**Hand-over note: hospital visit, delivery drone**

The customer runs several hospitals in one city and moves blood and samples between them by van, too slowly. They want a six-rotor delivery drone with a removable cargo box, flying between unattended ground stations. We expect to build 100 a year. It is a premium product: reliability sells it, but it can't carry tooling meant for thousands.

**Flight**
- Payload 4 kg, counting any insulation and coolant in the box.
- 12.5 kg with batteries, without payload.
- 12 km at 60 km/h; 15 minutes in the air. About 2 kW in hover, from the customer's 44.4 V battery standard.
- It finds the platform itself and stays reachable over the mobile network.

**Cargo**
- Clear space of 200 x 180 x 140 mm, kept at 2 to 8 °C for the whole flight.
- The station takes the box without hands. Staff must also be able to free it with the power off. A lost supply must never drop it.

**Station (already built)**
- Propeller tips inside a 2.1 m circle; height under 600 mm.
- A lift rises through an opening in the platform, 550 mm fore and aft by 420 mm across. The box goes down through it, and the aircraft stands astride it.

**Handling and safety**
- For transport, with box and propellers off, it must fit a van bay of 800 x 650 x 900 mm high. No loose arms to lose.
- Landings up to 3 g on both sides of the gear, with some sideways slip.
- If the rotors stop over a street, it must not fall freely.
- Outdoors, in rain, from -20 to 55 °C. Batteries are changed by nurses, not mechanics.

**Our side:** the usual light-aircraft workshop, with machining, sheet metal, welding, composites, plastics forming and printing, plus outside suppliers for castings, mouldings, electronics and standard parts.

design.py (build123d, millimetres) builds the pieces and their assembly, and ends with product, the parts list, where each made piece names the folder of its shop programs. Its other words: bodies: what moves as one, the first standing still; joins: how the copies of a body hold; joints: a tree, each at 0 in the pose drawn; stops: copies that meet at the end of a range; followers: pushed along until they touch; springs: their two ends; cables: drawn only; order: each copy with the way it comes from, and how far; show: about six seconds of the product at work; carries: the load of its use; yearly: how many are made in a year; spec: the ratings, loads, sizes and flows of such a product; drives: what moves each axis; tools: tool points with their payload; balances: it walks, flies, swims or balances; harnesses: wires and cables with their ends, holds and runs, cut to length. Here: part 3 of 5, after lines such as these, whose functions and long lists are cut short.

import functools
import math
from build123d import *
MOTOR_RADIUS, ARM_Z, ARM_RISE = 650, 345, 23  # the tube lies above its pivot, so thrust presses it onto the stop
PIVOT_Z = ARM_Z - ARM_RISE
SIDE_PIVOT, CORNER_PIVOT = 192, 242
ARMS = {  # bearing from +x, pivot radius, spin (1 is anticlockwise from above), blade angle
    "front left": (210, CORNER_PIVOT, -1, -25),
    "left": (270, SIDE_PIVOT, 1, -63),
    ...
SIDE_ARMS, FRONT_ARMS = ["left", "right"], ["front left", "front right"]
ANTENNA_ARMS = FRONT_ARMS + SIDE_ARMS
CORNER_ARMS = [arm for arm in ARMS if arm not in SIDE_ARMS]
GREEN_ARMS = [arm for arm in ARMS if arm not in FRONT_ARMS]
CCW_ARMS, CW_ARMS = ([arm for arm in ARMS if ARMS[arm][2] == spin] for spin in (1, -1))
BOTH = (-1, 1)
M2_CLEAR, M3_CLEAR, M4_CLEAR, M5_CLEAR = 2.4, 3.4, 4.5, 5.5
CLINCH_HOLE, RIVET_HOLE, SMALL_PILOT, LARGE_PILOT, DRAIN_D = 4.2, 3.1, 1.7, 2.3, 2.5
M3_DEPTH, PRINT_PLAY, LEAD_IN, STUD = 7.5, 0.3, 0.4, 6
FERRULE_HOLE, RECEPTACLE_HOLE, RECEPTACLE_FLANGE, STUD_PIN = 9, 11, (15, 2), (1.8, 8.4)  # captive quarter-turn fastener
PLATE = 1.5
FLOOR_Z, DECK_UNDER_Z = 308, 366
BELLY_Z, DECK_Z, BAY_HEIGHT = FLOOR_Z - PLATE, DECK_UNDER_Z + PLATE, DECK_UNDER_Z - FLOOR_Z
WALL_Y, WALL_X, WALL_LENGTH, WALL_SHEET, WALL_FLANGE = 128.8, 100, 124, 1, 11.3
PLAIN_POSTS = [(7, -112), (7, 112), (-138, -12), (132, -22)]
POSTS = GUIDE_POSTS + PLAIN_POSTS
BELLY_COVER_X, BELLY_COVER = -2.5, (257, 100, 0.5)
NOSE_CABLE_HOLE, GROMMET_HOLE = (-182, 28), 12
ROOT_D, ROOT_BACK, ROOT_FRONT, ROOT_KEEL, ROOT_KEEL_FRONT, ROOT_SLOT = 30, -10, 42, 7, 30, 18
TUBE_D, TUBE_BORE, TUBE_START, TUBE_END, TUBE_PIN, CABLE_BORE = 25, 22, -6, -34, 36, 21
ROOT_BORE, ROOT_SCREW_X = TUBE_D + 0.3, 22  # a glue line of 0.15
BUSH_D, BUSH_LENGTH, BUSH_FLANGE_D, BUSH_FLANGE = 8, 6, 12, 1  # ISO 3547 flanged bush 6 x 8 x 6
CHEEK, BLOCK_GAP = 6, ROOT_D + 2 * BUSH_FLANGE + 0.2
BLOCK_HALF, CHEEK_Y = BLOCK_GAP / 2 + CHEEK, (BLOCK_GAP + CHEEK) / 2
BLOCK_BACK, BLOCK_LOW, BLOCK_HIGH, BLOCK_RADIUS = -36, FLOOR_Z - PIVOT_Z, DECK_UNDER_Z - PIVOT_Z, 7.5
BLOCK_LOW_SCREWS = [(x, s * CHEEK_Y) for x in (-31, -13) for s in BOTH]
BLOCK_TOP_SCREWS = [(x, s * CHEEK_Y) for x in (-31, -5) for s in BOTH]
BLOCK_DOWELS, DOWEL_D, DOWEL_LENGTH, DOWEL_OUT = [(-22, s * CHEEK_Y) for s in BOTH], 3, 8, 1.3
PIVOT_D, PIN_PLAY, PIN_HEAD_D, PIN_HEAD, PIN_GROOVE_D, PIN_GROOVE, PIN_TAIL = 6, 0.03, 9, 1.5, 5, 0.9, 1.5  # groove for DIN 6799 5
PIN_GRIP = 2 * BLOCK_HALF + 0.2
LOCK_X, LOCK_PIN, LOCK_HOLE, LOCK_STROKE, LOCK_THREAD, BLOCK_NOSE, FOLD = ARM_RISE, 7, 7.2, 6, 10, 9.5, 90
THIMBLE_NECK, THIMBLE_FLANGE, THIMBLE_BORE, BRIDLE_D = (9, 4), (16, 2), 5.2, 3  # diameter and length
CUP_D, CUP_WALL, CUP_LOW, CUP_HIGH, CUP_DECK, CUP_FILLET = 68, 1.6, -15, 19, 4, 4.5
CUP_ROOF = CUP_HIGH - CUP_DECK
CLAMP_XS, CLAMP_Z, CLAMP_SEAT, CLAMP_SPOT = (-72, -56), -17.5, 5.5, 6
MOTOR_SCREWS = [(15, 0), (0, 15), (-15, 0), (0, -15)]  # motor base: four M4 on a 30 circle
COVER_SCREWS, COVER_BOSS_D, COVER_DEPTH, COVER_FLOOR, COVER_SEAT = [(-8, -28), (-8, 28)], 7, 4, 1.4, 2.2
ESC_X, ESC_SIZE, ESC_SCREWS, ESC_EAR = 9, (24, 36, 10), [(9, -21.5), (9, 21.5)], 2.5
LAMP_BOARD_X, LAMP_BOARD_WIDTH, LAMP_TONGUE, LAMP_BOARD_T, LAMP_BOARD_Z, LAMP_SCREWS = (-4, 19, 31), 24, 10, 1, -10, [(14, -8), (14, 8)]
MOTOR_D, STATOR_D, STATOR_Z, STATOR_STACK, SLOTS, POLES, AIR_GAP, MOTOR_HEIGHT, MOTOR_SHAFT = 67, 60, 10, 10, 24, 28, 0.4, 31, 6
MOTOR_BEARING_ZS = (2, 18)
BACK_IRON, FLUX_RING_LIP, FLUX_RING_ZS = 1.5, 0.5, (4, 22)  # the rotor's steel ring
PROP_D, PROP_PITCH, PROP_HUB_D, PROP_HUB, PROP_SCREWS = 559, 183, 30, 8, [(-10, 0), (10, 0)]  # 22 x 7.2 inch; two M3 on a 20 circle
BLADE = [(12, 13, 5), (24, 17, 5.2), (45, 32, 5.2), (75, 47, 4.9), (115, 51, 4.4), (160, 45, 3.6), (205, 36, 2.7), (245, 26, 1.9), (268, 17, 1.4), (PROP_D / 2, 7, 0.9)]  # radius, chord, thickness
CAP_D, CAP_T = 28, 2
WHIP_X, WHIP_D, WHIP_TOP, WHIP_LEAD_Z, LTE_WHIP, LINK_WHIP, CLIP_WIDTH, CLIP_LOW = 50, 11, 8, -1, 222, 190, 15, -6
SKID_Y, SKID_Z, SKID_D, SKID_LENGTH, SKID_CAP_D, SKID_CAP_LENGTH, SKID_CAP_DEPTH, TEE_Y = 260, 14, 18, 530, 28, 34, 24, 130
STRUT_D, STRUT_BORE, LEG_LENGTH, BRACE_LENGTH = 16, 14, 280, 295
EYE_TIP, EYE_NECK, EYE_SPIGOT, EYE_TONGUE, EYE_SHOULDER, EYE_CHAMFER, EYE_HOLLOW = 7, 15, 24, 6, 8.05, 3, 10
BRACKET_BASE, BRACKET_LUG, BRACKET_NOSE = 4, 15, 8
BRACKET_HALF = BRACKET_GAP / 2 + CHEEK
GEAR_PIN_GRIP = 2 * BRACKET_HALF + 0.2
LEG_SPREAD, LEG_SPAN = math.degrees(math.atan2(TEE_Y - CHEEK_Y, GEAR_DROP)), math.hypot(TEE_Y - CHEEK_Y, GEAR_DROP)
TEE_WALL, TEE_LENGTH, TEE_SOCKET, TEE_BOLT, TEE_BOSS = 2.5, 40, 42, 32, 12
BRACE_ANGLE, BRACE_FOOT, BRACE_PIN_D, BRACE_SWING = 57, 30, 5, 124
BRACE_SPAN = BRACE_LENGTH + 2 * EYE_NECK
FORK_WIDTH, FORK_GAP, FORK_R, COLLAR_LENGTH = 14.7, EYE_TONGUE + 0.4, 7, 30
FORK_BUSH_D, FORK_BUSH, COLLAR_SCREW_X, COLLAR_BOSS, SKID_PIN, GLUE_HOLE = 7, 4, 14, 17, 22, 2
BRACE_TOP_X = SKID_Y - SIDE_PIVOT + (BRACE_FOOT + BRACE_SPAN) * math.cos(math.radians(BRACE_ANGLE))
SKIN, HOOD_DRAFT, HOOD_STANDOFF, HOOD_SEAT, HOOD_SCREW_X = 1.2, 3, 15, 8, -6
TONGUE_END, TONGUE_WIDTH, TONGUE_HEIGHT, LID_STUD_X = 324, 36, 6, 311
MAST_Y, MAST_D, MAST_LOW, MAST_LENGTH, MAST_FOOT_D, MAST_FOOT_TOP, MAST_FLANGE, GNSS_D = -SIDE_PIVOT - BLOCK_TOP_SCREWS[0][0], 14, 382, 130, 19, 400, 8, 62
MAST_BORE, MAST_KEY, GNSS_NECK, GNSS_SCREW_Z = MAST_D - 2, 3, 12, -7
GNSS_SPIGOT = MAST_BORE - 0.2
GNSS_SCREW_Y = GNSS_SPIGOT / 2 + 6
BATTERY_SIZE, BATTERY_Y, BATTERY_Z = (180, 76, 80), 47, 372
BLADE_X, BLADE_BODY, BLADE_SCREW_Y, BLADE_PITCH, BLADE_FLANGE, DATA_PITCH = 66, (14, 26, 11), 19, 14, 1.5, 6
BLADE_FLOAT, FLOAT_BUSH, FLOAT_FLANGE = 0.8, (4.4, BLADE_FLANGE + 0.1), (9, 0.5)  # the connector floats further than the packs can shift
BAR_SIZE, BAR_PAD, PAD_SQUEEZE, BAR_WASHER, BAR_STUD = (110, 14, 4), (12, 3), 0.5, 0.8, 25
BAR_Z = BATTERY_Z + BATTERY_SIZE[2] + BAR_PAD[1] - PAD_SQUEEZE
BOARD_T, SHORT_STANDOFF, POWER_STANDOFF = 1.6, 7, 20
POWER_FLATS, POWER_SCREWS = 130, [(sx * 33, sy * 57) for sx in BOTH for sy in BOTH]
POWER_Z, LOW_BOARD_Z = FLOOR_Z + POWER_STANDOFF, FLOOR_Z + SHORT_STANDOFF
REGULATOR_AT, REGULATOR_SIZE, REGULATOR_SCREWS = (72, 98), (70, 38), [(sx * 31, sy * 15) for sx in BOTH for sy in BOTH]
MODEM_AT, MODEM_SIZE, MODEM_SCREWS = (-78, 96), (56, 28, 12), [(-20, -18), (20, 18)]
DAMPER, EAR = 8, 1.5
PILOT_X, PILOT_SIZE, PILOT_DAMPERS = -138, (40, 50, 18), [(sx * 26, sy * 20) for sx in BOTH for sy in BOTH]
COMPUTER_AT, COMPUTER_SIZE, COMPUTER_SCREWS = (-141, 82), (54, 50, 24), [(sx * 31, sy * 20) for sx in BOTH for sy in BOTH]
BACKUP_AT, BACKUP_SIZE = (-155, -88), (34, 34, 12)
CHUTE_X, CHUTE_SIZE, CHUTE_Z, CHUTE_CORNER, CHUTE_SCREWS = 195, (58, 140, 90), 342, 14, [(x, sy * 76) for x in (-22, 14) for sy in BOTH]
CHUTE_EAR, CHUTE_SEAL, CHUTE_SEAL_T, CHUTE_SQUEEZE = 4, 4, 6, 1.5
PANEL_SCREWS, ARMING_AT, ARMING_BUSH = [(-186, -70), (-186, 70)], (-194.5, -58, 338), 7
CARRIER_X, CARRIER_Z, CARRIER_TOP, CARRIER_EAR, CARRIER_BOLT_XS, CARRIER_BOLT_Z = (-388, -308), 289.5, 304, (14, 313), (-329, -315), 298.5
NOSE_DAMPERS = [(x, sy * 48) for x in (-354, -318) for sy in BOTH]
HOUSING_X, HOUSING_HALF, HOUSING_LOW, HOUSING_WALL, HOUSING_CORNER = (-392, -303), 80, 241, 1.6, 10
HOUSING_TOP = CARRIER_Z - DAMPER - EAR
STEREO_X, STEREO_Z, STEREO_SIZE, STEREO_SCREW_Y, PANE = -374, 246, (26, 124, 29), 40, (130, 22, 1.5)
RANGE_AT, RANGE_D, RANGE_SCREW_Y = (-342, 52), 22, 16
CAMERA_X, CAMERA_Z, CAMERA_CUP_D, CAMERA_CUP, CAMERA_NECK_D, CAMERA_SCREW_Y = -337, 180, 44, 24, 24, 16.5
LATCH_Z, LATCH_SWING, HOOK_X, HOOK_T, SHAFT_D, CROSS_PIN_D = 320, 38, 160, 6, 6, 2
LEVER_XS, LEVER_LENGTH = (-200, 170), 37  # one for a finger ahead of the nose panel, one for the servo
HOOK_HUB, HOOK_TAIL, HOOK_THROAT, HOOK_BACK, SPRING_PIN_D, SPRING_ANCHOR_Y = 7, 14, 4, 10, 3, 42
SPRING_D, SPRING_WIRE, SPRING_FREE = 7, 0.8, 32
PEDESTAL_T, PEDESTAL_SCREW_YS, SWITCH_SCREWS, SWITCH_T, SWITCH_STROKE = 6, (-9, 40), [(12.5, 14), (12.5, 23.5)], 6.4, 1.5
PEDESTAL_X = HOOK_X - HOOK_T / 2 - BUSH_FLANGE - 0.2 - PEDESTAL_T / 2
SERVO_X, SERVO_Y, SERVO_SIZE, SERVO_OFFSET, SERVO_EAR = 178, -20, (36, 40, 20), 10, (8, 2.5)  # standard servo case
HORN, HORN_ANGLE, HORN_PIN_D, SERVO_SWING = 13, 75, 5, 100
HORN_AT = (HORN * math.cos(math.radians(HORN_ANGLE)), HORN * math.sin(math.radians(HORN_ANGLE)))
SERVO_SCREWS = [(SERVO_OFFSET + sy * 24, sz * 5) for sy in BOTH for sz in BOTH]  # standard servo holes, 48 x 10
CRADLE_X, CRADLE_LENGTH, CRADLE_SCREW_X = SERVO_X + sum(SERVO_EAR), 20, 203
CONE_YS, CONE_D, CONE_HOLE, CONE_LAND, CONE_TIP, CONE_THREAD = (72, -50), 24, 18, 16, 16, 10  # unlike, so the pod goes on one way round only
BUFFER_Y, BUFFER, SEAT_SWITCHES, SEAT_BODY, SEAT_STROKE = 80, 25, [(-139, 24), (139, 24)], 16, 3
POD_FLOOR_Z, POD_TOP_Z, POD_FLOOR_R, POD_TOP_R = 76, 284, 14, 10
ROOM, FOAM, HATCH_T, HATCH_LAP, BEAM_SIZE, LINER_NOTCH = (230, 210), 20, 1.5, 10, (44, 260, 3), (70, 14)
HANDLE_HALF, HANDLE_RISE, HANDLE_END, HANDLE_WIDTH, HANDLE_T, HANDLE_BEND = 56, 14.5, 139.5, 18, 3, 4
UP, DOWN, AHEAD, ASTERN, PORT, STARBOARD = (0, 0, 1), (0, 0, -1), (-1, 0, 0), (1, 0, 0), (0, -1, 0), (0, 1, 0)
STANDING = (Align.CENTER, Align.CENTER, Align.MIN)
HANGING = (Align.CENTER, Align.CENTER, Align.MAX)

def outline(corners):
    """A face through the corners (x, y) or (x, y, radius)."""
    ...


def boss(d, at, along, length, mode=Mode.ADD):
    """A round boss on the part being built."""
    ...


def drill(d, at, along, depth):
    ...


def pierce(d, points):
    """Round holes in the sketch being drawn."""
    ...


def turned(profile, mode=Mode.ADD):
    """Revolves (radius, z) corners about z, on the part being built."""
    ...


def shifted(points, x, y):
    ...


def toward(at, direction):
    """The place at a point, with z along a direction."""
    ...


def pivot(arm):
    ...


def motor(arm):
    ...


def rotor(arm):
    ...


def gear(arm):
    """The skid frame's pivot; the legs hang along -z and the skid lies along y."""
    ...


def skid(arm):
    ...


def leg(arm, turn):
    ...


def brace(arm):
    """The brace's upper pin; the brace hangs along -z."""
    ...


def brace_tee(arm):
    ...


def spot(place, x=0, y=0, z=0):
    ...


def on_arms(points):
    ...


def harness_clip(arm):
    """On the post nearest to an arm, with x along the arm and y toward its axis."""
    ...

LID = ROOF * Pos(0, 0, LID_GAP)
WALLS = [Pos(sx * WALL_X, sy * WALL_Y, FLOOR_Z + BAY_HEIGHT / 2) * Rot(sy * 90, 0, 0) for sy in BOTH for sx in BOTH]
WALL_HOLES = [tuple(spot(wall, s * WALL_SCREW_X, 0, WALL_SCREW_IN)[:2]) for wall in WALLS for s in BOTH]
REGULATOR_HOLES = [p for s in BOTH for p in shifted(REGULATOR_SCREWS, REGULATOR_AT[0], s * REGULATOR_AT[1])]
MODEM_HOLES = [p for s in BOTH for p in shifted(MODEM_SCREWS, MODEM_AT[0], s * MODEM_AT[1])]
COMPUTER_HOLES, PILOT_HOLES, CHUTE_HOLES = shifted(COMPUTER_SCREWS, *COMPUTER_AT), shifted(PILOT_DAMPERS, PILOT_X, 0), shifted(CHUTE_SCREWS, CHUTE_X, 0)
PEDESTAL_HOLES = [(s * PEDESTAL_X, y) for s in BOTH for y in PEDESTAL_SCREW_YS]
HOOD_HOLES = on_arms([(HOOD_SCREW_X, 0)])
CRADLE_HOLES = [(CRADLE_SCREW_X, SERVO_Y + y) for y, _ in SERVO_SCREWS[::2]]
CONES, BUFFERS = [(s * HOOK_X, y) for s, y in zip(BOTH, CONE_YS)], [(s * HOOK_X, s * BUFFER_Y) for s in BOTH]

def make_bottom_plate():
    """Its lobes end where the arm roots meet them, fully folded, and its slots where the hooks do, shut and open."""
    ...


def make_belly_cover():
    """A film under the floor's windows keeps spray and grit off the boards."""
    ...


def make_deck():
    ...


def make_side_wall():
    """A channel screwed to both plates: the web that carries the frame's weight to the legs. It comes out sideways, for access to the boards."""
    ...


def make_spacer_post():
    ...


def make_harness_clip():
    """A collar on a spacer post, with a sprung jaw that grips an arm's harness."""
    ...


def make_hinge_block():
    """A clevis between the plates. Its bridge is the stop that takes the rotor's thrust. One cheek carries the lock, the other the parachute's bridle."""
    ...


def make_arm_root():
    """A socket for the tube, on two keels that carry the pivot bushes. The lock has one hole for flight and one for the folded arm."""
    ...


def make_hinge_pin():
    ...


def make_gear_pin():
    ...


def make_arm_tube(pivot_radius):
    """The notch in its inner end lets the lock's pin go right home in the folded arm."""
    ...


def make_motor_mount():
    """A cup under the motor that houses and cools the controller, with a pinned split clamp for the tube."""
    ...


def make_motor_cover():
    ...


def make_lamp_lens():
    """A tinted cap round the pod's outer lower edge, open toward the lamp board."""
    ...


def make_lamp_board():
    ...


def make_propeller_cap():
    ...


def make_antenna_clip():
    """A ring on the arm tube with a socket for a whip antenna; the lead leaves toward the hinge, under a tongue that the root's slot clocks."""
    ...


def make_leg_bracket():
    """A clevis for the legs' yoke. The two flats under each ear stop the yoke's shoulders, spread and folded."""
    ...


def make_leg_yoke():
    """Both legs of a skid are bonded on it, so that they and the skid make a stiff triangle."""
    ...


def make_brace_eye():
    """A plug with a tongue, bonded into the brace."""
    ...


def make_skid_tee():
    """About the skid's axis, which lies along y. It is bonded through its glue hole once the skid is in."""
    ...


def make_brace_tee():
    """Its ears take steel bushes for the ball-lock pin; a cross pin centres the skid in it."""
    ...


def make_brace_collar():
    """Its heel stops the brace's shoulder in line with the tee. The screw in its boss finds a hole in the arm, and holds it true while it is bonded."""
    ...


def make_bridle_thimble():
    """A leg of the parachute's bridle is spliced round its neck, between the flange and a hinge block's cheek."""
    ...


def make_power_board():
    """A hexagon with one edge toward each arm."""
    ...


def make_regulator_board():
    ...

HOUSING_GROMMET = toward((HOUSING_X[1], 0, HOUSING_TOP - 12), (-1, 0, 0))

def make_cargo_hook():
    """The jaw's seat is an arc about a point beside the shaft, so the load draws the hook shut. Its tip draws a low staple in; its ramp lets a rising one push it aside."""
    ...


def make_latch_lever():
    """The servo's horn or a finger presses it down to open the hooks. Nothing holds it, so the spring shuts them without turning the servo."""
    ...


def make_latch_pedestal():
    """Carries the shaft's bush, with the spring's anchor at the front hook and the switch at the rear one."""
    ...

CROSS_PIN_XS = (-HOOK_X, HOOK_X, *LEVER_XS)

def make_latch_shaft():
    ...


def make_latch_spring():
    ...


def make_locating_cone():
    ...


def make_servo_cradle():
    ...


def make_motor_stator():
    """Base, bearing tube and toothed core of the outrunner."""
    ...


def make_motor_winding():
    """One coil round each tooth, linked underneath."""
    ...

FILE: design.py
def make_motor_bell():
    """The vented bell with its shaft, propeller seat, retaining collar and a spigot for the flux ring."""
    r, shaft = MOTOR_D / 2, MOTOR_SHAFT / 2 - 0.01
    bore, spigot, low, shoulder = r - BACK_IRON, r - FLUX_RING_LIP, STATOR_Z + STATOR_STACK, FLUX_RING_ZS[1]
    with BuildPart() as bell:
        turned([(0, 0.8), (4, 0.8), (4, 1.95), (shaft, 1.95), (shaft, 23.05), (4, 23.05), (4, 24), (14, 24), (14, 26), (bore, 24), (bore, low), (spigot, low), (spigot, shoulder),
                (r, shoulder), (r, 25.5), (r - 2, 27), (14, 29), (14, MOTOR_HEIGHT), (shaft, MOTOR_HEIGHT), (shaft, MOTOR_HEIGHT + 5), (0, MOTOR_HEIGHT + 5)])
        with BuildSketch(Plane.XY.offset(23)):
            with PolarLocations(23, 6):
                RectangleRounded(11, 15, 4)
        extrude(amount=10, mode=Mode.SUBTRACT)
        for x, y in PROP_SCREWS:
            drill(3, (x, y, MOTOR_HEIGHT), DOWN, 7)
    return bell.part


def make_motor_magnets():
    """The magnets in their steel flux ring, which is the rotor's outer wall."""
    inner, outer, (low, high) = STATOR_D / 2 + AIR_GAP, MOTOR_D / 2, FLUX_RING_ZS
    with BuildPart() as magnets:
        with BuildSketch(Plane.XY.offset(low)):
            Circle(outer)
            Circle(outer - FLUX_RING_LIP, mode=Mode.SUBTRACT)
        extrude(amount=high - low)
        with BuildSketch(Plane.XY.offset(STATOR_Z)):
            Circle(outer)
            Circle(outer - BACK_IRON, mode=Mode.SUBTRACT)
            with PolarLocations(inner, POLES):
                Rectangle(1.8, 5.4, align=(Align.MIN, Align.CENTER))
        extrude(amount=STATOR_STACK)
    return magnets.part


def make_propeller(spin):
    """Two twisted blades of even pitch; spin 1 lifts when it turns anticlockwise, seen from above."""
    with BuildPart() as blade:
        for radius, chord, thickness in BLADE:
            twist = min(math.degrees(math.atan(PROP_PITCH / (2 * math.pi * radius))), (radius - BLADE[0][0]) * 0.8)
            with BuildSketch(Plane.YZ.offset(radius) * Pos(0, PROP_HUB / 2) * Rot(0, 0, twist)):
                with BuildLine():
                    for camber in (0.9, -0.4):
                        Bezier((chord / 2, 0), (chord / 2, camber * thickness), (0, camber * thickness), (-chord / 2, 0))
                make_face()
        loft()
        if spin < 0:
            mirror(about=Plane.XZ, mode=Mode.REPLACE)
    with BuildPart() as propeller:
        Cylinder(PROP_HUB_D / 2, PROP_HUB, align=STANDING, rotation=(0, 0, 90))
        with PolarLocations(0, 2):
            add(blade.part)
        drill(MOTOR_SHAFT, (0, 0, 0), UP, PROP_HUB)
        for x, y in PROP_SCREWS:
            drill(3.2, (x, y, 0), UP, PROP_HUB)
    return propeller.part


def cased_unit(size, ears, ear_t=EAR, ear_z=0, corner=3):
    """A unit in a case that stands on z = 0, with an ear at each screw."""
    with BuildPart() as unit:
        with BuildSketch():
            RectangleRounded(*size[:2], corner)
        extrude(amount=size[2])
        chamfer(unit.faces().sort_by(Axis.Z)[-1].edges(), 1)
        if ears:
            with BuildSketch(Plane.XY.offset(ear_z)):
                for x, y in ears:
                    inward = (x * 0.7, y) if abs(x) > size[0] / 2 else (x, y * 0.7)
                    SlotCenterPoint(inward, (x, y), 7)
                pierce(M3_CLEAR, ears)
            extrude(amount=ear_t)
    return unit.part


def make_motor_controller():
    return cased_unit(ESC_SIZE, shifted(ESC_SCREWS, -ESC_X, 0), ESC_EAR)


def make_plunger_body():
    with BuildPart() as body:
        with BuildSketch():
            RegularPolygon(6, 6, major_radius=False)
        extrude(amount=4)
        boss(LOCK_THREAD, (0, 0, 0), DOWN, CHEEK)
        drill(LOCK_PIN + 0.05, (0, 0, -CHEEK), UP, 2 * CHEEK)
    return body.part


def make_plunger_pin():
    r, tip = LOCK_PIN / 2, -CHEEK - LOCK_STROKE
    with BuildPart() as pin:
        turned([(0, tip), (r - 0.5, tip), (r, tip + 0.5), (r, 4), (5, 4), (5, 8), (8, 10), (8, 13, 1.5), (0, 13)])
    return pin.part


def make_bush():
    r, low = PIVOT_D / 2 + 0.02, BUSH_FLANGE - BUSH_LENGTH
    with BuildPart() as bush:
        turned([(r, low), (BUSH_D / 2 - 0.3, low), (BUSH_D / 2, low + 0.5), (BUSH_D / 2, 0), (BUSH_FLANGE_D / 2, 0), (BUSH_FLANGE_D / 2, BUSH_FLANGE), (r, BUSH_FLANGE)])
    return bush.part


def make_grommet(wall, bore):
    r = GROMMET_HOLE / 2
    with BuildPart() as grommet:
        turned([(bore / 2, -1.5), (r + 1.5, -1.5, 0.7), (r + 1.5, 0), (r, 0), (r, wall), (r + 1.5, wall), (r + 1.5, wall + 1.5, 0.7), (bore / 2, wall + 1.5)])
    return grommet.part


def make_whip(length):
    with BuildPart() as whip:
        turned([(0, 0), (0, -length), (3, -length, 2), (WHIP_D / 2, -50), (WHIP_D / 2, 0)])
    return whip.part


# ---------------------------------------------------------------- Bought: landing gear

def make_leg_tube():
    with BuildPart() as tube:
        add(make_ring(STRUT_BORE, STRUT_D, LEG_LENGTH))
        drill(3.2, (0, -STRUT_D, TEE_BOLT - (LEG_SPAN - EYE_NECK - LEG_LENGTH)), (0, 1, 0), 2 * STRUT_D)
    return tube.part


def make_skid_tube():
    with BuildPart() as tube:
        add(make_ring(SKID_D - 2, SKID_D, SKID_LENGTH))
        drill(CROSS_PIN_D + 0.1, (-SKID_D, 0, SKID_LENGTH / 2), ASTERN, 2 * SKID_D)
    return tube.part


def make_skid_cap():
    end, bore = SKID_CAP_LENGTH - SKID_CAP_DEPTH, SKID_D - 0.6  # stretched onto the skid
    with BuildPart() as cap:
        turned([(0, 0), (bore / 2, 0), (bore / 2, -SKID_CAP_DEPTH), (SKID_CAP_D / 2, -SKID_CAP_DEPTH, 4), (SKID_CAP_D / 2, end, 9), (0, end)])
    return cap.part


def make_brace_bolt():
    """A shoulder screw 5 x 15 with an M4 end."""
    with BuildPart() as bolt:
        add(make_cap_screw(4, 22))
        boss(BRACE_PIN_D - PIN_PLAY, (0, 0, 0), DOWN, 15)
    return bolt.part


def make_brace_pin():
    r = (BRACE_PIN_D - PIN_PLAY) / 2
    with BuildPart() as pin:
        turned([(0, -21), (r - 0.5, -21), (r, -20), (r, 0), (4, 0), (4, 7), (5.5, 8), (5.5, 11), (2, 11), (2, 14), (0, 14)])
    return pin.part


# ---------------------------------------------------------------- Bought: supply, avionics and sensors

def make_battery():
    length, width, height = BATTERY_SIZE
    with BuildPart() as battery:
        Box(length, width, height, align=STANDING)
        fillet(battery.edges().filter_by(Axis.Z), 4)
        chamfer(battery.faces().sort_by(Axis.Z)[-1].edges(), 2)
        with Locations(*[(s * 55, 0, height) for s in BOTH]):
            Box(16, 50, 8, align=HANGING, mode=Mode.SUBTRACT)  # grips
        with Locations(*[(BLADE_X, s * BLADE_PITCH / 2, 0) for s in BOTH]):
            Box(11, 2, 13, align=STANDING, mode=Mode.SUBTRACT)  # sprung contacts, drawn closed on the blades
        for s in BOTH:
            drill(2, (BLADE_X + s * DATA_PITCH / 2, 0, 0), UP, 9)
    return battery.part


def make_blade_connector():
    with BuildPart() as connector:
        Box(*BLADE_BODY, align=HANGING)
        with BuildSketch():
            RectangleRounded(BLADE_BODY[0] + 4, 2 * BLADE_SCREW_Y + 12, 3)
            pierce(FLOAT_BUSH[0] + 2 * BLADE_FLOAT, [(0, s * BLADE_SCREW_Y) for s in BOTH])
        extrude(amount=BLADE_FLANGE)
        with GridLocations(0, BLADE_PITCH, 1, 2):
            Box(10, 2, 16, align=STANDING)
        with GridLocations(DATA_PITCH, 0, 2, 1):
            Cylinder(1, 12, align=STANDING)
    return connector.part


def make_float_bush():
    (d, length), (flange, thickness) = FLOAT_BUSH, FLOAT_FLANGE
    with BuildPart() as bush:
        turned([(1.6, 0), (d / 2, 0), (d / 2, length), (flange / 2, length), (flange / 2, length + thickness), (1.6, length + thickness)])
    return bush.part


# Sockets of the cased units: the plug, its mouth on the case and the way out.
PILOT_SOCKETS = {
    "bus": ("JST GH 12", (7, -PILOT_SIZE[1] / 2, 9), PORT), "status": ("JST GH 9", (-9.5, -PILOT_SIZE[1] / 2, 9), PORT), "gnss": ("JST GH 4", (11, -17, PILOT_SIZE[2]), UP),
    "backup": ("JST GH 4", (-11, -17, PILOT_SIZE[2]), UP), "link": ("JST GH 4", (0, 17, PILOT_SIZE[2]), UP)}
COMPUTER_SOCKETS = {
    "nose": ("JST GH 15", (-13, -COMPUTER_SIZE[1] / 2, 8), PORT), "modems": ("JST GH 10", (3, -COMPUTER_SIZE[1] / 2, 16), PORT),
    "power": ("JST XH 4", (16, -COMPUTER_SIZE[1] / 2, 9), PORT), "link": ("JST GH 4", (3, -19, COMPUTER_SIZE[2]), UP)}
MODEM_SOCKET, SMA_STUB = ("JST GH 5", (-14, 0, MODEM_SIZE[2]), UP), 6
GNSS_SOCKET = ("JST GH 4", (0, 0, -GNSS_NECK), DOWN)
SENSOR_SOCKETS = {"stereo": ("JST GH 5", (STEREO_SIZE[0] / 2, -15, 18), ASTERN), "range": ("JST GH 5", (7, -RANGE_SCREW_Y - 4, 10), PORT), "down": ("JST GH 5", (0, 0, 16), UP)}


def socket_row(out):
    return STARBOARD if out == ASTERN else ASTERN


def sockets(*rows):
    """Sinks the sockets into the unit being built."""
    for plug, mouth, out in rows:
        _, series, pins = plug.split()
        pitch, height, depth = {"GH": (1.25, 4.6, 3.5), "XH": (2.5, 6.1, 5.5)}[series]
        with Locations(Plane(mouth, x_dir=socket_row(out), z_dir=out).location):
            Box(pitch * (int(pins) + 1) + 0.4, height, depth, align=HANGING, mode=Mode.SUBTRACT)


def make_flight_controller():
    with BuildPart() as controller:
        add(cased_unit(PILOT_SIZE, PILOT_DAMPERS))
        sockets(*PILOT_SOCKETS.values())
    return controller.part


def make_mission_computer():
    _, width, height = COMPUTER_SIZE
    with BuildPart() as computer:
        add(cased_unit(COMPUTER_SIZE, COMPUTER_SCREWS))
        with Locations((0, 7, height)):
            with GridLocations(5, 0, 9, 1):
                Box(3, width - 12, 9, align=HANGING, mode=Mode.SUBTRACT)  # heat sink
        sockets(*COMPUTER_SOCKETS.values())
    return computer.part


def make_modem():
    length, _, height = MODEM_SIZE
    with BuildPart() as modem:
        add(cased_unit(MODEM_SIZE, MODEM_SCREWS))
        boss(6.35, (-length / 2 - SMA_STUB, 0, height / 2), ASTERN, length + 2 * SMA_STUB)  # two SMA sockets, 1/4-36
        sockets(MODEM_SOCKET)
    return modem.part


def make_parachute():
    """The launcher's ears take only its weight and recoil; the canopy pulls on the bridle."""
    with BuildPart() as pack:
        add(cased_unit(CHUTE_SIZE, CHUTE_SCREWS, CHUTE_EAR, ear_z=DECK_Z - CHUTE_Z, corner=CHUTE_CORNER))
        with BuildSketch(Plane.XY.offset(CHUTE_SIZE[2])):
            RectangleRounded(CHUTE_SIZE[0] - 6, CHUTE_SIZE[1] - 6, CHUTE_CORNER - 3)
        extrude(amount=3, taper=30)  # blow-off cap
    return pack.part


def make_mast_tube():
    """The notch for the foot's key and the hole for the antenna's screw are cut in line: they set the compass's heading."""
    with BuildPart() as tube:
        add(make_ring(MAST_BORE, MAST_D, MAST_LENGTH))
        Box(MAST_KEY, MAST_D, MAST_KEY + 0.5, align=(Align.CENTER, Align.MIN, Align.MIN), mode=Mode.SUBTRACT)
        drill(3.05, (0, 0, MAST_LENGTH + GNSS_SCREW_Z), STARBOARD, MAST_D)
    return tube.part


def make_gnss_antenna():
    """Comes off before the hood. Its screw passes through the mast's wall, and its socket is in the end of a spigot, where fingers reach the plug."""
    r = MAST_D / 2 + 0.05
    with BuildPart() as head:
        turned([(0, -GNSS_NECK), (r + 2, -GNSS_NECK), (r + 4, -1), (GNSS_D / 2, 1, 2), (GNSS_D / 2, 9, 4), (GNSS_D / 2 - 10, 18, 10), (0, 18)])
        boss(7, (0, 0, GNSS_SCREW_Z), STARBOARD, GNSS_SCREW_Y)
        drill(3, (0, 0, GNSS_SCREW_Z), STARBOARD, GNSS_SCREW_Y)
        drill(2 * r, (0, 0, 0), DOWN, GNSS_NECK)
        boss(GNSS_SPIGOT, (0, 0, 0), DOWN, GNSS_NECK)
        sockets(GNSS_SOCKET)
    return head.part


def make_stereo_camera():
    depth, _, height = STEREO_SIZE
    with BuildPart() as camera:
        Box(*STEREO_SIZE, align=STANDING)
        fillet(camera.edges().filter_by(Axis.X), 10)
        for y in (-47.5, 0, 47.5):
            drill(11, (-depth / 2, y, height / 2), (1, 0, 0), 1.5)
        for s in BOTH:
            drill(3, (0, s * STEREO_SCREW_Y, 0), UP, 8)
        sockets(SENSOR_SOCKETS["stereo"])
    return camera.part


def make_rangefinder():
    with BuildPart() as finder:
        Box(24, 2 * RANGE_SCREW_Y + 8, 14, align=STANDING)
        boss(RANGE_D, (0, 0, 0), DOWN, 16)
        for s in BOTH:
            drill(8, (0, s * 5, -16), UP, 1)
            drill(3, (0, s * RANGE_SCREW_Y, 0), UP, 8)
        sockets(SENSOR_SOCKETS["range"])
    return finder.part


def make_down_camera():
    r = CAMERA_CUP_D / 2 - HOUSING_WALL - PRINT_PLAY
    with BuildPart() as camera:
        turned([(0, -2), (6, -2), (8, 0), (r, 0), (r, EAR), (11.5, EAR), (11.5, 16), (0, 16)])
        for s in BOTH:
            drill(M2_CLEAR, (0, s * CAMERA_SCREW_Y, 0), UP, EAR)
        sockets(SENSOR_SOCKETS["down"])
    return camera.part


def make_arming_switch():
    with BuildPart() as switch:
        turned([(0, -14), (4.75, -14), (4.75, -4), (ARMING_BUSH / 2, -4), (ARMING_BUSH / 2, 3), (2, 3), (2, 8), (0, 8)])
        with Locations((-2, 0, -14), (2, 0, -14)):
            Box(2, 0.6, 5.1, align=HANGING)
    return switch.part


def make_servo_case():
    length, width, height = SERVO_SIZE
    with BuildPart() as case:
        with BuildSketch(Pos(SERVO_OFFSET, 0)):
            RectangleRounded(width, height, 2)
        extrude(amount=length)
        with BuildSketch(Plane.XY.offset(SERVO_EAR[0])):
            with Locations((SERVO_OFFSET, 0)):
                RectangleRounded(width + 15, height - 2, 2)
            pierce(M3_CLEAR, SERVO_SCREWS)
        extrude(amount=SERVO_EAR[1])
        drill(6, (0, 0, 0), UP, 6)
    return case.part


def make_servo_output():
    """The splined output with its horn and drive pin."""
    with BuildPart() as output:
        turned([(0, -4), (5.5, -4), (5.5, -0.3), (2.97, -0.3), (2.97, 5.9), (0, 5.9)])
        with BuildSketch(Plane.XY.offset(-4)):
            SlotCenterPoint((HORN_AT[0] / 2, HORN_AT[1] / 2), HORN_AT, 8)
        extrude(amount=3)
        boss(HORN_PIN_D, (*HORN_AT, -4), DOWN, SERVO_X - LEVER_XS[1] + HOOK_T / 2 - 4)
    return output.part


def make_seat_switch():
    with BuildPart() as switch:
        turned([(2.05, -6), (ARMING_BUSH / 2, -6), (ARMING_BUSH / 2, 0), (5, 0), (5, SEAT_BODY), (0, SEAT_BODY), (0, 8), (2.05, 8)])
    return switch.part


def make_seat_plunger():
    """Drawn pressed in by the latched pod."""
    with BuildPart() as plunger:
        turned([(0, POD_TOP_Z - FLOOR_Z), (2, POD_TOP_Z - FLOOR_Z, 1), (2, 5), (0, 5)])
    return plunger.part


def make_latch_switch():
    (x, low), (_, high) = SWITCH_SCREWS
    with BuildPart() as switch:
        with BuildSketch():
            with Locations((x - 2.5, (low + high) / 2)):
                Rectangle(10, 19.8)
            pierce(M2_CLEAR, SWITCH_SCREWS)
        extrude(amount=SWITCH_T)
        add(make_switch_button(), mode=Mode.SUBTRACT)
    return switch.part


def make_switch_button():
    """Drawn pressed in by the shut hook's tail."""
    with BuildPart() as button:
        with Locations((SWITCH_SCREWS[0][0] - 6.5, HOOK_TAIL, SWITCH_T / 2)):
            Box(4, 2, 3)
    return button.part


def make_damper():
    """A rubber bobbin with an M3 stud at each end."""
    with BuildPart() as damper:
        turned([(0, -STUD), (1.5, -STUD), (1.5, 0), (4, 0), (4, DAMPER), (1.5, DAMPER), (1.5, DAMPER + STUD), (0, DAMPER + STUD)])
    return damper.part


def make_gel_mount():
    """A waisted bobbin of silicone gel. On four of them the flight controller sways at under 35 Hz, well below the rotors' 60."""
    side = [(0, -STUD), (1.5, -STUD), (1.5, 0), (4, 0), (4, 1), (2.5, 3)]
    with BuildPart() as mount:
        turned(side + [(r, DAMPER - z) for r, z in reversed(side)])
    return mount.part


def make_pod_buffer():
    """The latched pod squeezes it by a tenth."""
    with BuildPart() as buffer:
        turned([(0, -BUFFER), (7, -BUFFER, 1), (8, 0), (2, 0), (2, -CONE_THREAD), (0, -CONE_THREAD)])
    return buffer.part


def make_bar_pad():
    with BuildPart() as pad:
        Cylinder(BAR_PAD[0] / 2, BAR_PAD[1], align=HANGING)
    return pad.part


# ---------------------------------------------------------------- Bought: fasteners

def make_ring(bore, d, height):
    with BuildPart() as ring:
        with BuildSketch():
            Circle(d / 2)
            Circle(bore / 2, mode=Mode.SUBTRACT)
        extrude(amount=height)
    return ring.part

def screw(d, length, head, key):
    top = head[-1][1]
    with BuildPart() as part:
        turned([(0, -length), (d * 0.38, -length), (d / 2, d * 0.12 - length), *head, (0, top)])
        with BuildSketch(Plane.XY.offset(top)):
            RegularPolygon(key / 2, 6, major_radius=False)
        extrude(amount=-d * 0.35, mode=Mode.SUBTRACT)
    return part.part


@functools.cache
def make_button_screw(d, length):
    return screw(d, length, [(d / 2, 0), (d * 0.95, 0), (d * 0.95, d * 0.1), (d * 0.8, d * 0.33), (d * 0.42, d * 0.55)], {3: 2, 4: 2.5, 5: 3}[d])


@functools.cache
def make_cap_screw(d, length):
    r, key = {2: (1.9, 1.5), 3: (2.75, 2.5), 4: (3.5, 3)}[d]
    return screw(d, length, [(d / 2, 0), (r, 0), (r, d * 0.9), (r * 0.9, d)], key)


def make_countersunk_screw(d, length):
    return screw(d, length, [(d / 2, -d * 0.62), (d * 1.12, 0)], 2.5)


@functools.cache
def make_tapping_screw(d, length):
    with BuildPart() as part:
        turned([(0, -length), (d * 0.1, -length), (d / 2, d * 0.8 - length), (d / 2, 0), (d * 0.95, 0), (d * 0.95, d * 0.5), (d * 0.6, d * 0.83), (0, d * 0.83)])
        with BuildSketch(Plane.XY.offset(d * 0.4)):
            for angle in (0, 90):
                Rectangle(d, d * 0.22, rotation=angle)
        extrude(amount=d, mode=Mode.SUBTRACT)
    return part.part


@functools.cache
def make_nut(d, flats, height, collar=0):
    with BuildPart() as nut:
        with BuildSketch():
            RegularPolygon(flats / 2, 6, major_radius=False)
        extrude(amount=height)
        if collar:
            boss(flats * 0.9, (0, 0, height), UP, collar)
        drill(d, (0, 0, 0), UP, height + collar)
    return nut.part


def make_clinch_nut():
    with BuildPart() as nut:
        turned([(1.5, -0.9), (CLINCH_HOLE / 2, -0.9), (CLINCH_HOLE / 2, 0), (3.15, 0), (3.15, 1.5), (1.5, 1.5)])
    return nut.part


def standoff_depth(length):
    return min(length - 1.5, 8)


def make_standoff(length, flats=5.5):
    """A hexagon spacer with an M3 stud below and an M3 thread above."""
    with BuildPart() as standoff:
        with BuildSketch():
            RegularPolygon(flats / 2, 6, major_radius=False)
        extrude(amount=length)
        boss(3, (0, 0, 0), DOWN, STUD)
        drill(3, (0, 0, length), DOWN, standoff_depth(length))
    return standoff.part


def make_bar_nut():
    with BuildPart() as nut:
        turned([(2, 0), (4, 0), (4, 5.2), (8, 5.2), (8, 9.2, 0.5), (2, 9.2)])
    return nut.part


def make_receptacle():
    """The stud's cross pin goes through its slot and climbs the ramps behind its flange; the detent is left flat"""
    (flange, thickness), (pin, length), collar = RECEPTACLE_FLANGE, STUD_PIN, (RECEPTACLE_HOLE - PRINT_PLAY) / 2
    with BuildPart() as receptacle:
        turned([(2.6, -thickness), (flange / 2, -thickness), (flange / 2, 0), (collar, 0), (collar, thickness), (2.6, thickness)])
        Box(length + 1, pin + 1, 2 * thickness, mode=Mode.SUBTRACT)
        extrude(Plane.YZ * outline([(-3.8, -thickness), (3.8, -thickness), (0, 0.3)]), (length + 1) / 2, both=True, mode=Mode.SUBTRACT)
    return receptacle.part


def make_ferrule():
    """Flared into its panel, it keeps the stud captive."""
    with BuildPart() as ferrule:
        turned([(2.05, -SKIN), (FERRULE_HOLE / 2, -SKIN), (FERRULE_HOLE / 2, 0), (6.5, 0), (6.5, 1), (5, 4), (2.05, 4)])
    return ferrule.part


def make_wing_stud(grip):
    """Drawn locked."""
    pin, length = STUD_PIN
    pin_z = -grip - RECEPTACLE_FLANGE[1] - pin / 2
    with BuildPart() as stud:
        turned([(0, pin_z - 3), (1, pin_z - 3), (2, pin_z - 2), (2, 4), (4.5, 4), (4.5, 6), (0, 6)])
        with BuildSketch(Plane.YZ):
            with Locations((0, 9)):
                RectangleRounded(17, 8, 2.5)
        extrude(amount=1.25, both=True)
        boss(pin, (0, -length / 2, pin_z), STARBOARD, length)
    return stud.part


def make_rivet(grip):
    with BuildPart() as rivet:
        turned([(0, -grip - 1.8), (1.8, -grip - 1.2), (2.6, -grip), (1.5, -grip), (1.5, 0), (2.6, 0), (1.8, 1.2), (0, 1.8)])
    return rivet.part


@functools.cache
def make_dowel(d, length):
    with BuildPart() as dowel:
        Cylinder(d / 2, length, align=STANDING)
        chamfer(dowel.edges().filter_by(GeomType.CIRCLE), d / 10)
    return dowel.part


def make_neck_pin(length):
    """A grooved pin about the neck that takes a spring's hook."""
    with BuildPart() as pin:
        add(Pos(0, 0, -2) * make_dowel(SPRING_PIN_D, length))
        add(Pos(0, 0, -0.5) * make_ring(2, SPRING_PIN_D, 1), mode=Mode.SUBTRACT)
    return pin.part


def make_e_clip():
    with BuildPart() as clip:
        with BuildSketch():
            Circle(5.5)
            Circle(PIN_GROOVE_D / 2, mode=Mode.SUBTRACT)
            Rectangle(6, 4.1, align=(Align.MIN, Align.CENTER), mode=Mode.SUBTRACT)
        extrude(amount=0.7)
    return clip.part


# ---------------------------------------------------------------- Assembly

FLIP, TO_X, TO_Y, FROM_Y = Rot(180, 0, 0), Rot(0, 90, 0), Rot(-90, 0, 0), Rot(90, 0, 0)


def across(x, y=0):
    """The plane square to the latch shaft at x."""
    return Pos(x, y, LATCH_Z) * Plane.YZ.location


def over(points, z):
    return [Pos(x, y, z) for x, y in points]


def under(points, z):
    return [Pos(x, y, z) * FLIP for x, y in points]


PILOT_Z, COMPUTER_Z, BEAM_Z = DECK_Z + DAMPER, DECK_Z + SHORT_STANDOFF, POD_TOP_Z - SKIN - BEAM_SIZE[2]
PILOT, COMPUTER, ARMING = Pos(PILOT_X, 0, PILOT_Z), Pos(*COMPUTER_AT, COMPUTER_Z), toward(ARMING_AT, AHEAD)
STEREO, RANGEFINDER, DOWN_CAMERA = Pos(STEREO_X, 0, STEREO_Z), Pos(*RANGE_AT, HOUSING_LOW + HOUSING_WALL), Pos(CAMERA_X, 0, CAMERA_Z + 1)
GNSS = Pos(0, MAST_Y, MAST_LOW + MAST_LENGTH)
MODEMS = [Pos(MODEM_AT[0], s * MODEM_AT[1], LOW_BOARD_Z) for s in BOTH]
SPRING_X = -HOOK_X - HOOK_T / 2 - SPRING_D / 2 - 1
PEDESTAL_FACE = PEDESTAL_X + PEDESTAL_T / 2
SERVO_PLACE, LID_STUD = across(SERVO_X, SERVO_Y), LID * Pos(LID_STUD_X, 0, TONGUE_HEIGHT)
HINGE_PINS, GEAR_PINS = [pivot(arm) * Pos(0, -BLOCK_HALF, 0) * TO_Y for arm in ARMS], [gear(arm) * Pos(0, -BRACKET_HALF, 0) * TO_Y for arm in SIDE_ARMS]
THIMBLES = [pivot(arm) * Pos(LOCK_X, -BLOCK_HALF, 0) * FROM_Y for arm in CORNER_ARMS]
HANDLE_Z, BAR_TOP = POD_TOP_Z + HATCH_T + HANDLE_T, BAR_Z + BAR_SIZE[2]
MAST_HOLES = [(s * CHEEK_Y, MAST_Y) for s in BOTH]
DECK_HOLES = [p for p in on_arms(BLOCK_TOP_SCREWS) if min(math.dist(p, q) for q in MAST_HOLES) > 1] + PLAIN_POSTS
FLOOR_HOLES = [spot(pivot(arm), x, y)[:2] for arm in CORNER_ARMS for x, y in BLOCK_LOW_SCREWS] + POSTS
LEGS = [(arm, turn) for arm in SIDE_ARMS for turn in (0, 180)]

if __name__ == "__main__":
    m3x6, m3x8, m3x12, m4x10 = make_button_screw(3, 6), make_button_screw(3, 8), make_button_screw(3, 12), make_button_screw(4, 10)
    small_tapper, large_tapper = make_tapping_screw(2.2, 6.5), make_tapping_screw(2.9, 9.5)
    m3_nut, clinch_nut, short_standoff = make_nut(3, 5.5, 2.4, 1.6), make_clinch_nut(), make_standoff(SHORT_STANDOFF)

    def placed(piece, places):
        return [place * piece for place in places]

    assembly = Compound(children=[
        Pos(0, 0, BELLY_Z) * make_bottom_plate(),  # Bottom plate-1
        Pos(BELLY_COVER_X, 0, BELLY_Z - BELLY_COVER[2]) * make_belly_cover(),  # Belly cover-1
        Pos(0, 0, DECK_UNDER_Z) * make_deck(),  # Deck-1
        *placed(make_side_wall(), WALLS),  # Side wall
        *placed(clinch_nut, over(WALL_HOLES, FLOOR_Z + WALL_SHEET) + under(WALL_HOLES, DECK_UNDER_Z - WALL_SHEET)),  # Wall clinch nut
        *placed(m3x6, under(WALL_HOLES, BELLY_Z) + over(WALL_HOLES, DECK_Z)),  # Wall screw, thread lock
        *placed(make_spacer_post(), over(POSTS, FLOOR_Z)),  # Spacer post
        *placed(make_harness_clip(), map(harness_clip, ARMS)),  # Harness clip
        *placed(make_hinge_block(), map(pivot, ARMS)),  # Hinge block
        *placed(make_dowel(DOWEL_D, DOWEL_LENGTH), over(on_arms(BLOCK_DOWELS), FLOOR_Z - DOWEL_OUT)),  # Block dowel
        *placed(make_bridle_thimble(), THIMBLES),  # Bridle thimble
        *placed(make_button_screw(5, 12), [place * Pos(0, 0, THIMBLE_NECK[1] + THIMBLE_FLANGE[1]) for place in THIMBLES]),  # Bridle screw, thread lock
        *placed(m3x8, under(FLOOR_HOLES, BELLY_Z)),  # Belly screw, thread lock
        *placed(m3x8, over(DECK_HOLES, DECK_Z)),  # Deck screw, thread lock
        *placed(make_standoff(POWER_STANDOFF), over(POWER_SCREWS, FLOOR_Z)),  # Tall standoff
        *placed(short_standoff, over(REGULATOR_HOLES + MODEM_HOLES, FLOOR_Z)),  # Floor standoff
        *placed(short_standoff, over(COMPUTER_HOLES, DECK_Z)),  # Deck standoff
        *placed(make_standoff(HOOD_STANDOFF, HOOD_SEAT), [pivot(a) * Pos(HOOD_SCREW_X, 0, DECK_Z - PIVOT_Z) * Rot(0, 0, 30) for a in ARMS]),  # Hood standoff
        *placed(m3_nut, under(POWER_SCREWS + REGULATOR_HOLES + MODEM_HOLES, BELLY_Z)),  # Floor nut
        *placed(m3_nut, under(COMPUTER_HOLES + HOOD_HOLES, DECK_UNDER_Z)),  # Deck nut
        *placed(make_grommet(PLATE, 5), [Pos(*NOSE_CABLE_HOLE, BELLY_Z), HOUSING_GROMMET]),  # Nose grommet

        *placed(make_arm_root(), map(pivot, ARMS)),  # Arm root
        *placed(make_bush(), [pivot(a) * toward((0, s * ROOT_D / 2, 0), (0, s, 0)) for a in ARMS for s in BOTH]),  # Pivot bush
        *placed(make_hinge_pin(), HINGE_PINS),  # Hinge pin
        *placed(make_gear_pin(), GEAR_PINS),  # Gear pin
        *placed(make_e_clip(), [pin * Pos(0, 0, grip + 0.1) * Rot(0, 0, 180) for pins, grip in ((HINGE_PINS, PIN_GRIP), (GEAR_PINS, GEAR_PIN_GRIP)) for pin in pins]),  # E-clip
        *placed(make_plunger_body(), [pivot(a) * Pos(LOCK_X, BLOCK_HALF, 0) * TO_Y for a in ARMS]),  # Plunger body
        *placed(make_plunger_pin(), [pivot(a) * Pos(LOCK_X, BLOCK_HALF, 0) * TO_Y for a in ARMS]),  # Plunger pin
        *placed(make_arm_tube(CORNER_PIVOT), [pivot(a) * Pos(TUBE_START, 0, ARM_RISE) for a in CORNER_ARMS]),  # Corner arm tube
        *placed(make_arm_tube(SIDE_PIVOT), [pivot(a) * Pos(TUBE_START, 0, ARM_RISE) for a in SIDE_ARMS]),  # Side arm tube
        *placed(make_button_screw(3, 4), [p for a in ARMS for p in (pivot(a) * Pos(ROOT_SCREW_X, 0, ARM_RISE + ROOT_D / 2), motor(a) * Pos(TUBE_END - TUBE_PIN, 0, ROOT_D / 2))]),  # Tube screw, thread lock
        *placed(make_motor_mount(), map(motor, ARMS)),  # Motor mount
        *placed(make_grommet(CUP_WALL, 7), [motor(a) * Pos(TUBE_END, 0, 0) * TO_X for a in ARMS]),  # Arm grommet
        *placed(make_cap_screw(3, 12), [motor(a) * Pos(x, -CLAMP_SEAT, CLAMP_Z) * FROM_Y for a in ARMS for x in CLAMP_XS]),  # Clamp screw, thread lock
        *placed(make_motor_stator(), [motor(a) * Pos(0, 0, CUP_HIGH) for a in ARMS]),  # Motor stator
        *placed(make_motor_winding(), [motor(a) * Pos(0, 0, CUP_HIGH) for a in ARMS]),  # Motor winding
        *placed(make_ring(MOTOR_SHAFT, 13, 5), [motor(a) * Pos(0, 0, CUP_HIGH + z) for a in ARMS for z in MOTOR_BEARING_ZS]),  # Motor bearing
        *placed(make_motor_bell(), map(rotor, ARMS)),  # Motor bell
        *placed(make_motor_magnets(), map(rotor, ARMS)),  # Motor magnets
        *placed(make_countersunk_screw(4, 10), [motor(a) * p for a in ARMS for p in under(MOTOR_SCREWS, CUP_ROOF)]),  # Motor screw, thread lock
        *placed(make_propeller(1), [rotor(a) * Pos(0, 0, MOTOR_HEIGHT) for a in CCW_ARMS]),  # Propeller CCW
        *placed(make_propeller(-1), [rotor(a) * Pos(0, 0, MOTOR_HEIGHT) for a in CW_ARMS]),  # Propeller CW
        *placed(make_propeller_cap(), [rotor(a) * Pos(0, 0, MOTOR_HEIGHT + PROP_HUB) for a in ARMS]),  # Hub cap
        *placed(make_cap_screw(3, 16), [rotor(a) * p for a in ARMS for p in over(PROP_SCREWS, MOTOR_HEIGHT + PROP_HUB + CAP_T)]),  # Hub screw, thread lock
        *placed(make_motor_controller(), [motor(a) * Pos(ESC_X, 0, CUP_ROOF) * FLIP for a in ARMS]),  # Speed controller
        *placed(m3x6, [motor(a) * p for a in ARMS for p in under(ESC_SCREWS, CUP_ROOF - ESC_EAR)]),  # Controller screw, thread lock
        *placed(make_motor_cover(), map(motor, ARMS)),  # Motor cover
        *placed(make_lamp_lens(), map(motor, FRONT_ARMS)),  # Red lens
        *placed(make_lamp_lens(), map(motor, GREEN_ARMS)),  # Green lens
        *placed(make_lamp_board(), [motor(a) * Pos(0, 0, LAMP_BOARD_Z) * FLIP for a in ARMS]),  # Lamp board
        *placed(small_tapper, [motor(a) * p for a in ARMS for p in over(LAMP_SCREWS, LAMP_BOARD_Z)]),  # Lamp screw
        *placed(m3x8, [motor(a) * p for a in ARMS for p in under(COVER_SCREWS, CUP_LOW - COVER_SEAT)]),  # Cover screw, thread lock
        *placed(make_antenna_clip(), [pivot(a) * Pos(WHIP_X, 0, 0) for a in ANTENNA_ARMS]),  # Antenna holder
        *placed(make_whip(LTE_WHIP), [pivot(a) * Pos(WHIP_X, 0, WHIP_TOP) for a in FRONT_ARMS]),  # Long antenna
        *placed(make_whip(LINK_WHIP), [pivot(a) * Pos(WHIP_X, 0, WHIP_TOP) for a in SIDE_ARMS]),  # Short antenna

        *placed(make_leg_bracket(), map(pivot, SIDE_ARMS)),  # Leg bracket
        *placed(m3x12, [pivot(a) * p for a in SIDE_ARMS for p in under(BLOCK_LOW_SCREWS, BLOCK_LOW - PLATE - BRACKET_BASE)]),  # Bracket screw, thread lock
        *placed(make_leg_yoke(), map(gear, SIDE_ARMS)),  # Leg yoke
        *placed(make_leg_tube(), [leg(*one) * Pos(0, 0, -EYE_NECK - LEG_LENGTH) for one in LEGS]),  # Leg tube
        *placed(make_skid_tee(), [skid(a) * Rot(0, 0, turn) * Pos(0, TEE_Y, 0) for a, turn in LEGS]),  # Skid tee
        *placed(make_cap_screw(3, 30), [leg(*one) * Pos(0, TEE_BOSS, TEE_BOLT - LEG_SPAN) * TO_Y for one in LEGS]),  # Tee screw
        *placed(m3_nut, [leg(*one) * Pos(0, -TEE_BOSS, TEE_BOLT - LEG_SPAN) * FROM_Y for one in LEGS]),  # Tee nut
        *placed(make_skid_tube(), [brace_tee(a) * Pos(0, -SKID_LENGTH / 2, 0) * TO_Y for a in SIDE_ARMS]),  # Skid tube
        *placed(make_skid_cap(), [skid(a) * Rot(0, 0, turn) * Pos(0, SKID_LENGTH / 2, 0) * TO_Y for a, turn in LEGS]),  # Skid cap
        *placed(make_brace_tee(), map(brace_tee, SIDE_ARMS)),  # Brace tee
        *placed(make_ring(BRACE_PIN_D + PIN_PLAY, FORK_BUSH_D, FORK_BUSH), [brace_tee(a) * toward((0, s * FORK_WIDTH / 2, BRACE_FOOT), (0, -s, 0)) for a in SIDE_ARMS for s in BOTH]),  # Fork bush
        *placed(make_dowel(CROSS_PIN_D, SKID_PIN), [brace_tee(a) * Pos(-SKID_PIN / 2, 0, 0) * TO_X for a in SIDE_ARMS]),  # Skid pin
        *placed(make_brace_collar(), [pivot(a) * Pos(BRACE_TOP_X, 0, ARM_RISE) for a in SIDE_ARMS]),  # Brace collar
        *placed(m3x6, [pivot(a) * Pos(BRACE_TOP_X + COLLAR_SCREW_X, 0, ARM_RISE + COLLAR_BOSS) for a in SIDE_ARMS]),  # Collar screw, nylon patch
        *placed(make_brace_eye(), [brace(a) * end for a in SIDE_ARMS for end in (Pos(), Pos(0, 0, -BRACE_SPAN) * FLIP)]),  # Brace eye
        *placed(make_ring(STRUT_BORE, STRUT_D, BRACE_LENGTH), [brace(a) * Pos(0, 0, -EYE_NECK - BRACE_LENGTH) for a in SIDE_ARMS]),  # Brace tube
        *placed(make_brace_bolt(), [brace(a) * Pos(0, FORK_WIDTH / 2, 0) * TO_Y for a in SIDE_ARMS]),  # Brace bolt
        *placed(make_nut(4, 7, 3.2, 1.8), [brace(a) * Pos(0, FORK_WIDTH / 2 - 15, 0) * FROM_Y for a in SIDE_ARMS]),  # Brace nut
        *placed(make_brace_pin(), [brace(a) * Pos(0, FORK_WIDTH / 2, -BRACE_SPAN) * TO_Y for a in SIDE_ARMS]),  # Brace pin

        Pos(0, 0, LATCH_Z) * make_latch_shaft(),  # Latch shaft-1
        *placed(make_cargo_hook(), [across(s * HOOK_X - HOOK_T / 2) for s in BOTH]),  # Cargo hook
        *placed(make_latch_lever(), [across(x - HOOK_T / 2) for x in LEVER_XS]),  # Latch lever
        *placed(make_latch_pedestal(), [across(s * PEDESTAL_X - PEDESTAL_T / 2) for s in BOTH]),  # Latch pedestal
        *placed(make_bush(), [toward((s * PEDESTAL_FACE, 0, LATCH_Z), (s, 0, 0)) for s in BOTH]),  # Latch bush
        *placed(m3x8, under(PEDESTAL_HOLES, BELLY_Z)),  # Pedestal screw, thread lock
        *placed(make_dowel(CROSS_PIN_D, 2 * HOOK_HUB), [Pos(x, -HOOK_HUB, LATCH_Z) * TO_Y for x in CROSS_PIN_XS]),  # Cross pin
        Pos(SPRING_X, 0, LATCH_Z + HOOK_TAIL) * TO_X * make_neck_pin(12),  # Tail pin-1
        Pos(SPRING_X, SPRING_ANCHOR_Y, LATCH_Z + HOOK_TAIL) * TO_X * make_neck_pin(20),  # Anchor pin-1
        Pos(SPRING_X, SPRING_PIN_D / 2, LATCH_Z + HOOK_TAIL) * TO_Y * make_latch_spring(),  # Latch spring-1
        across(PEDESTAL_FACE) * make_latch_switch(),  # Latch switch-1
        across(PEDESTAL_FACE) * make_switch_button(),  # Switch button-1
        *placed(make_cap_screw(2, 12), [across(PEDESTAL_FACE) * p for p in over(SWITCH_SCREWS, SWITCH_T)]),  # Switch screw, thread lock
        SERVO_PLACE * make_servo_case(),  # Servo case-1
        SERVO_PLACE * make_servo_output(),  # Servo output-1
        across(CRADLE_X, SERVO_Y) * make_servo_cradle(),  # Servo cradle-1
        *placed(large_tapper, [SERVO_PLACE * p for p in under(SERVO_SCREWS, SERVO_EAR[0])]),  # Servo screw
        *placed(large_tapper, under(CRADLE_HOLES, BELLY_Z)),  # Cradle screw
        *placed(make_locating_cone(), over(CONES, POD_TOP_Z)),  # Locating cone
        *placed(make_pod_buffer(), over(BUFFERS, BELLY_Z)),  # Pod buffer
        *placed(m4x10, over(CONES + BUFFERS, FLOOR_Z)),  # Cone screw, nylon patch
        *placed(make_seat_switch(), over(SEAT_SWITCHES, FLOOR_Z)),  # Seat switch
        *placed(make_seat_plunger(), over(SEAT_SWITCHES, FLOOR_Z)),  # Seat plunger

        Pos(0, 0, POWER_Z) * make_power_board(),  # Power board-1
        *placed(make_regulator_board(), [Pos(REGULATOR_AT[0], s * REGULATOR_AT[1], LOW_BOARD_Z) for s in BOTH]),  # Regulator board
        *placed(make_modem(), MODEMS),  # Modem
        *placed(m3x6, over(POWER_SCREWS, POWER_Z + BOARD_T) + over(REGULATOR_HOLES, LOW_BOARD_Z + BOARD_T) + over(MODEM_HOLES, LOW_BOARD_Z + EAR)),  # Board screw, thread lock
        PILOT * make_flight_controller(),  # Flight controller-1
        *placed(make_gel_mount(), over(PILOT_HOLES, DECK_Z)),  # Gel mount
        *placed(make_damper(), over(NOSE_DAMPERS, CARRIER_Z - DAMPER)),  # Damper
        *placed(m3_nut, under(PILOT_HOLES, DECK_UNDER_Z) + over(PILOT_HOLES, PILOT_Z + EAR) + under(NOSE_DAMPERS, HOUSING_TOP) + over(NOSE_DAMPERS, CARRIER_Z + PLATE)),  # Damper nut
        COMPUTER * make_mission_computer(),  # Mission computer-1
        Pos(*BACKUP_AT, DECK_Z) * cased_unit(BACKUP_SIZE, []),  # Backup receiver-1
        Pos(CHUTE_X, 0, CHUTE_Z) * make_parachute(),  # Parachute-1
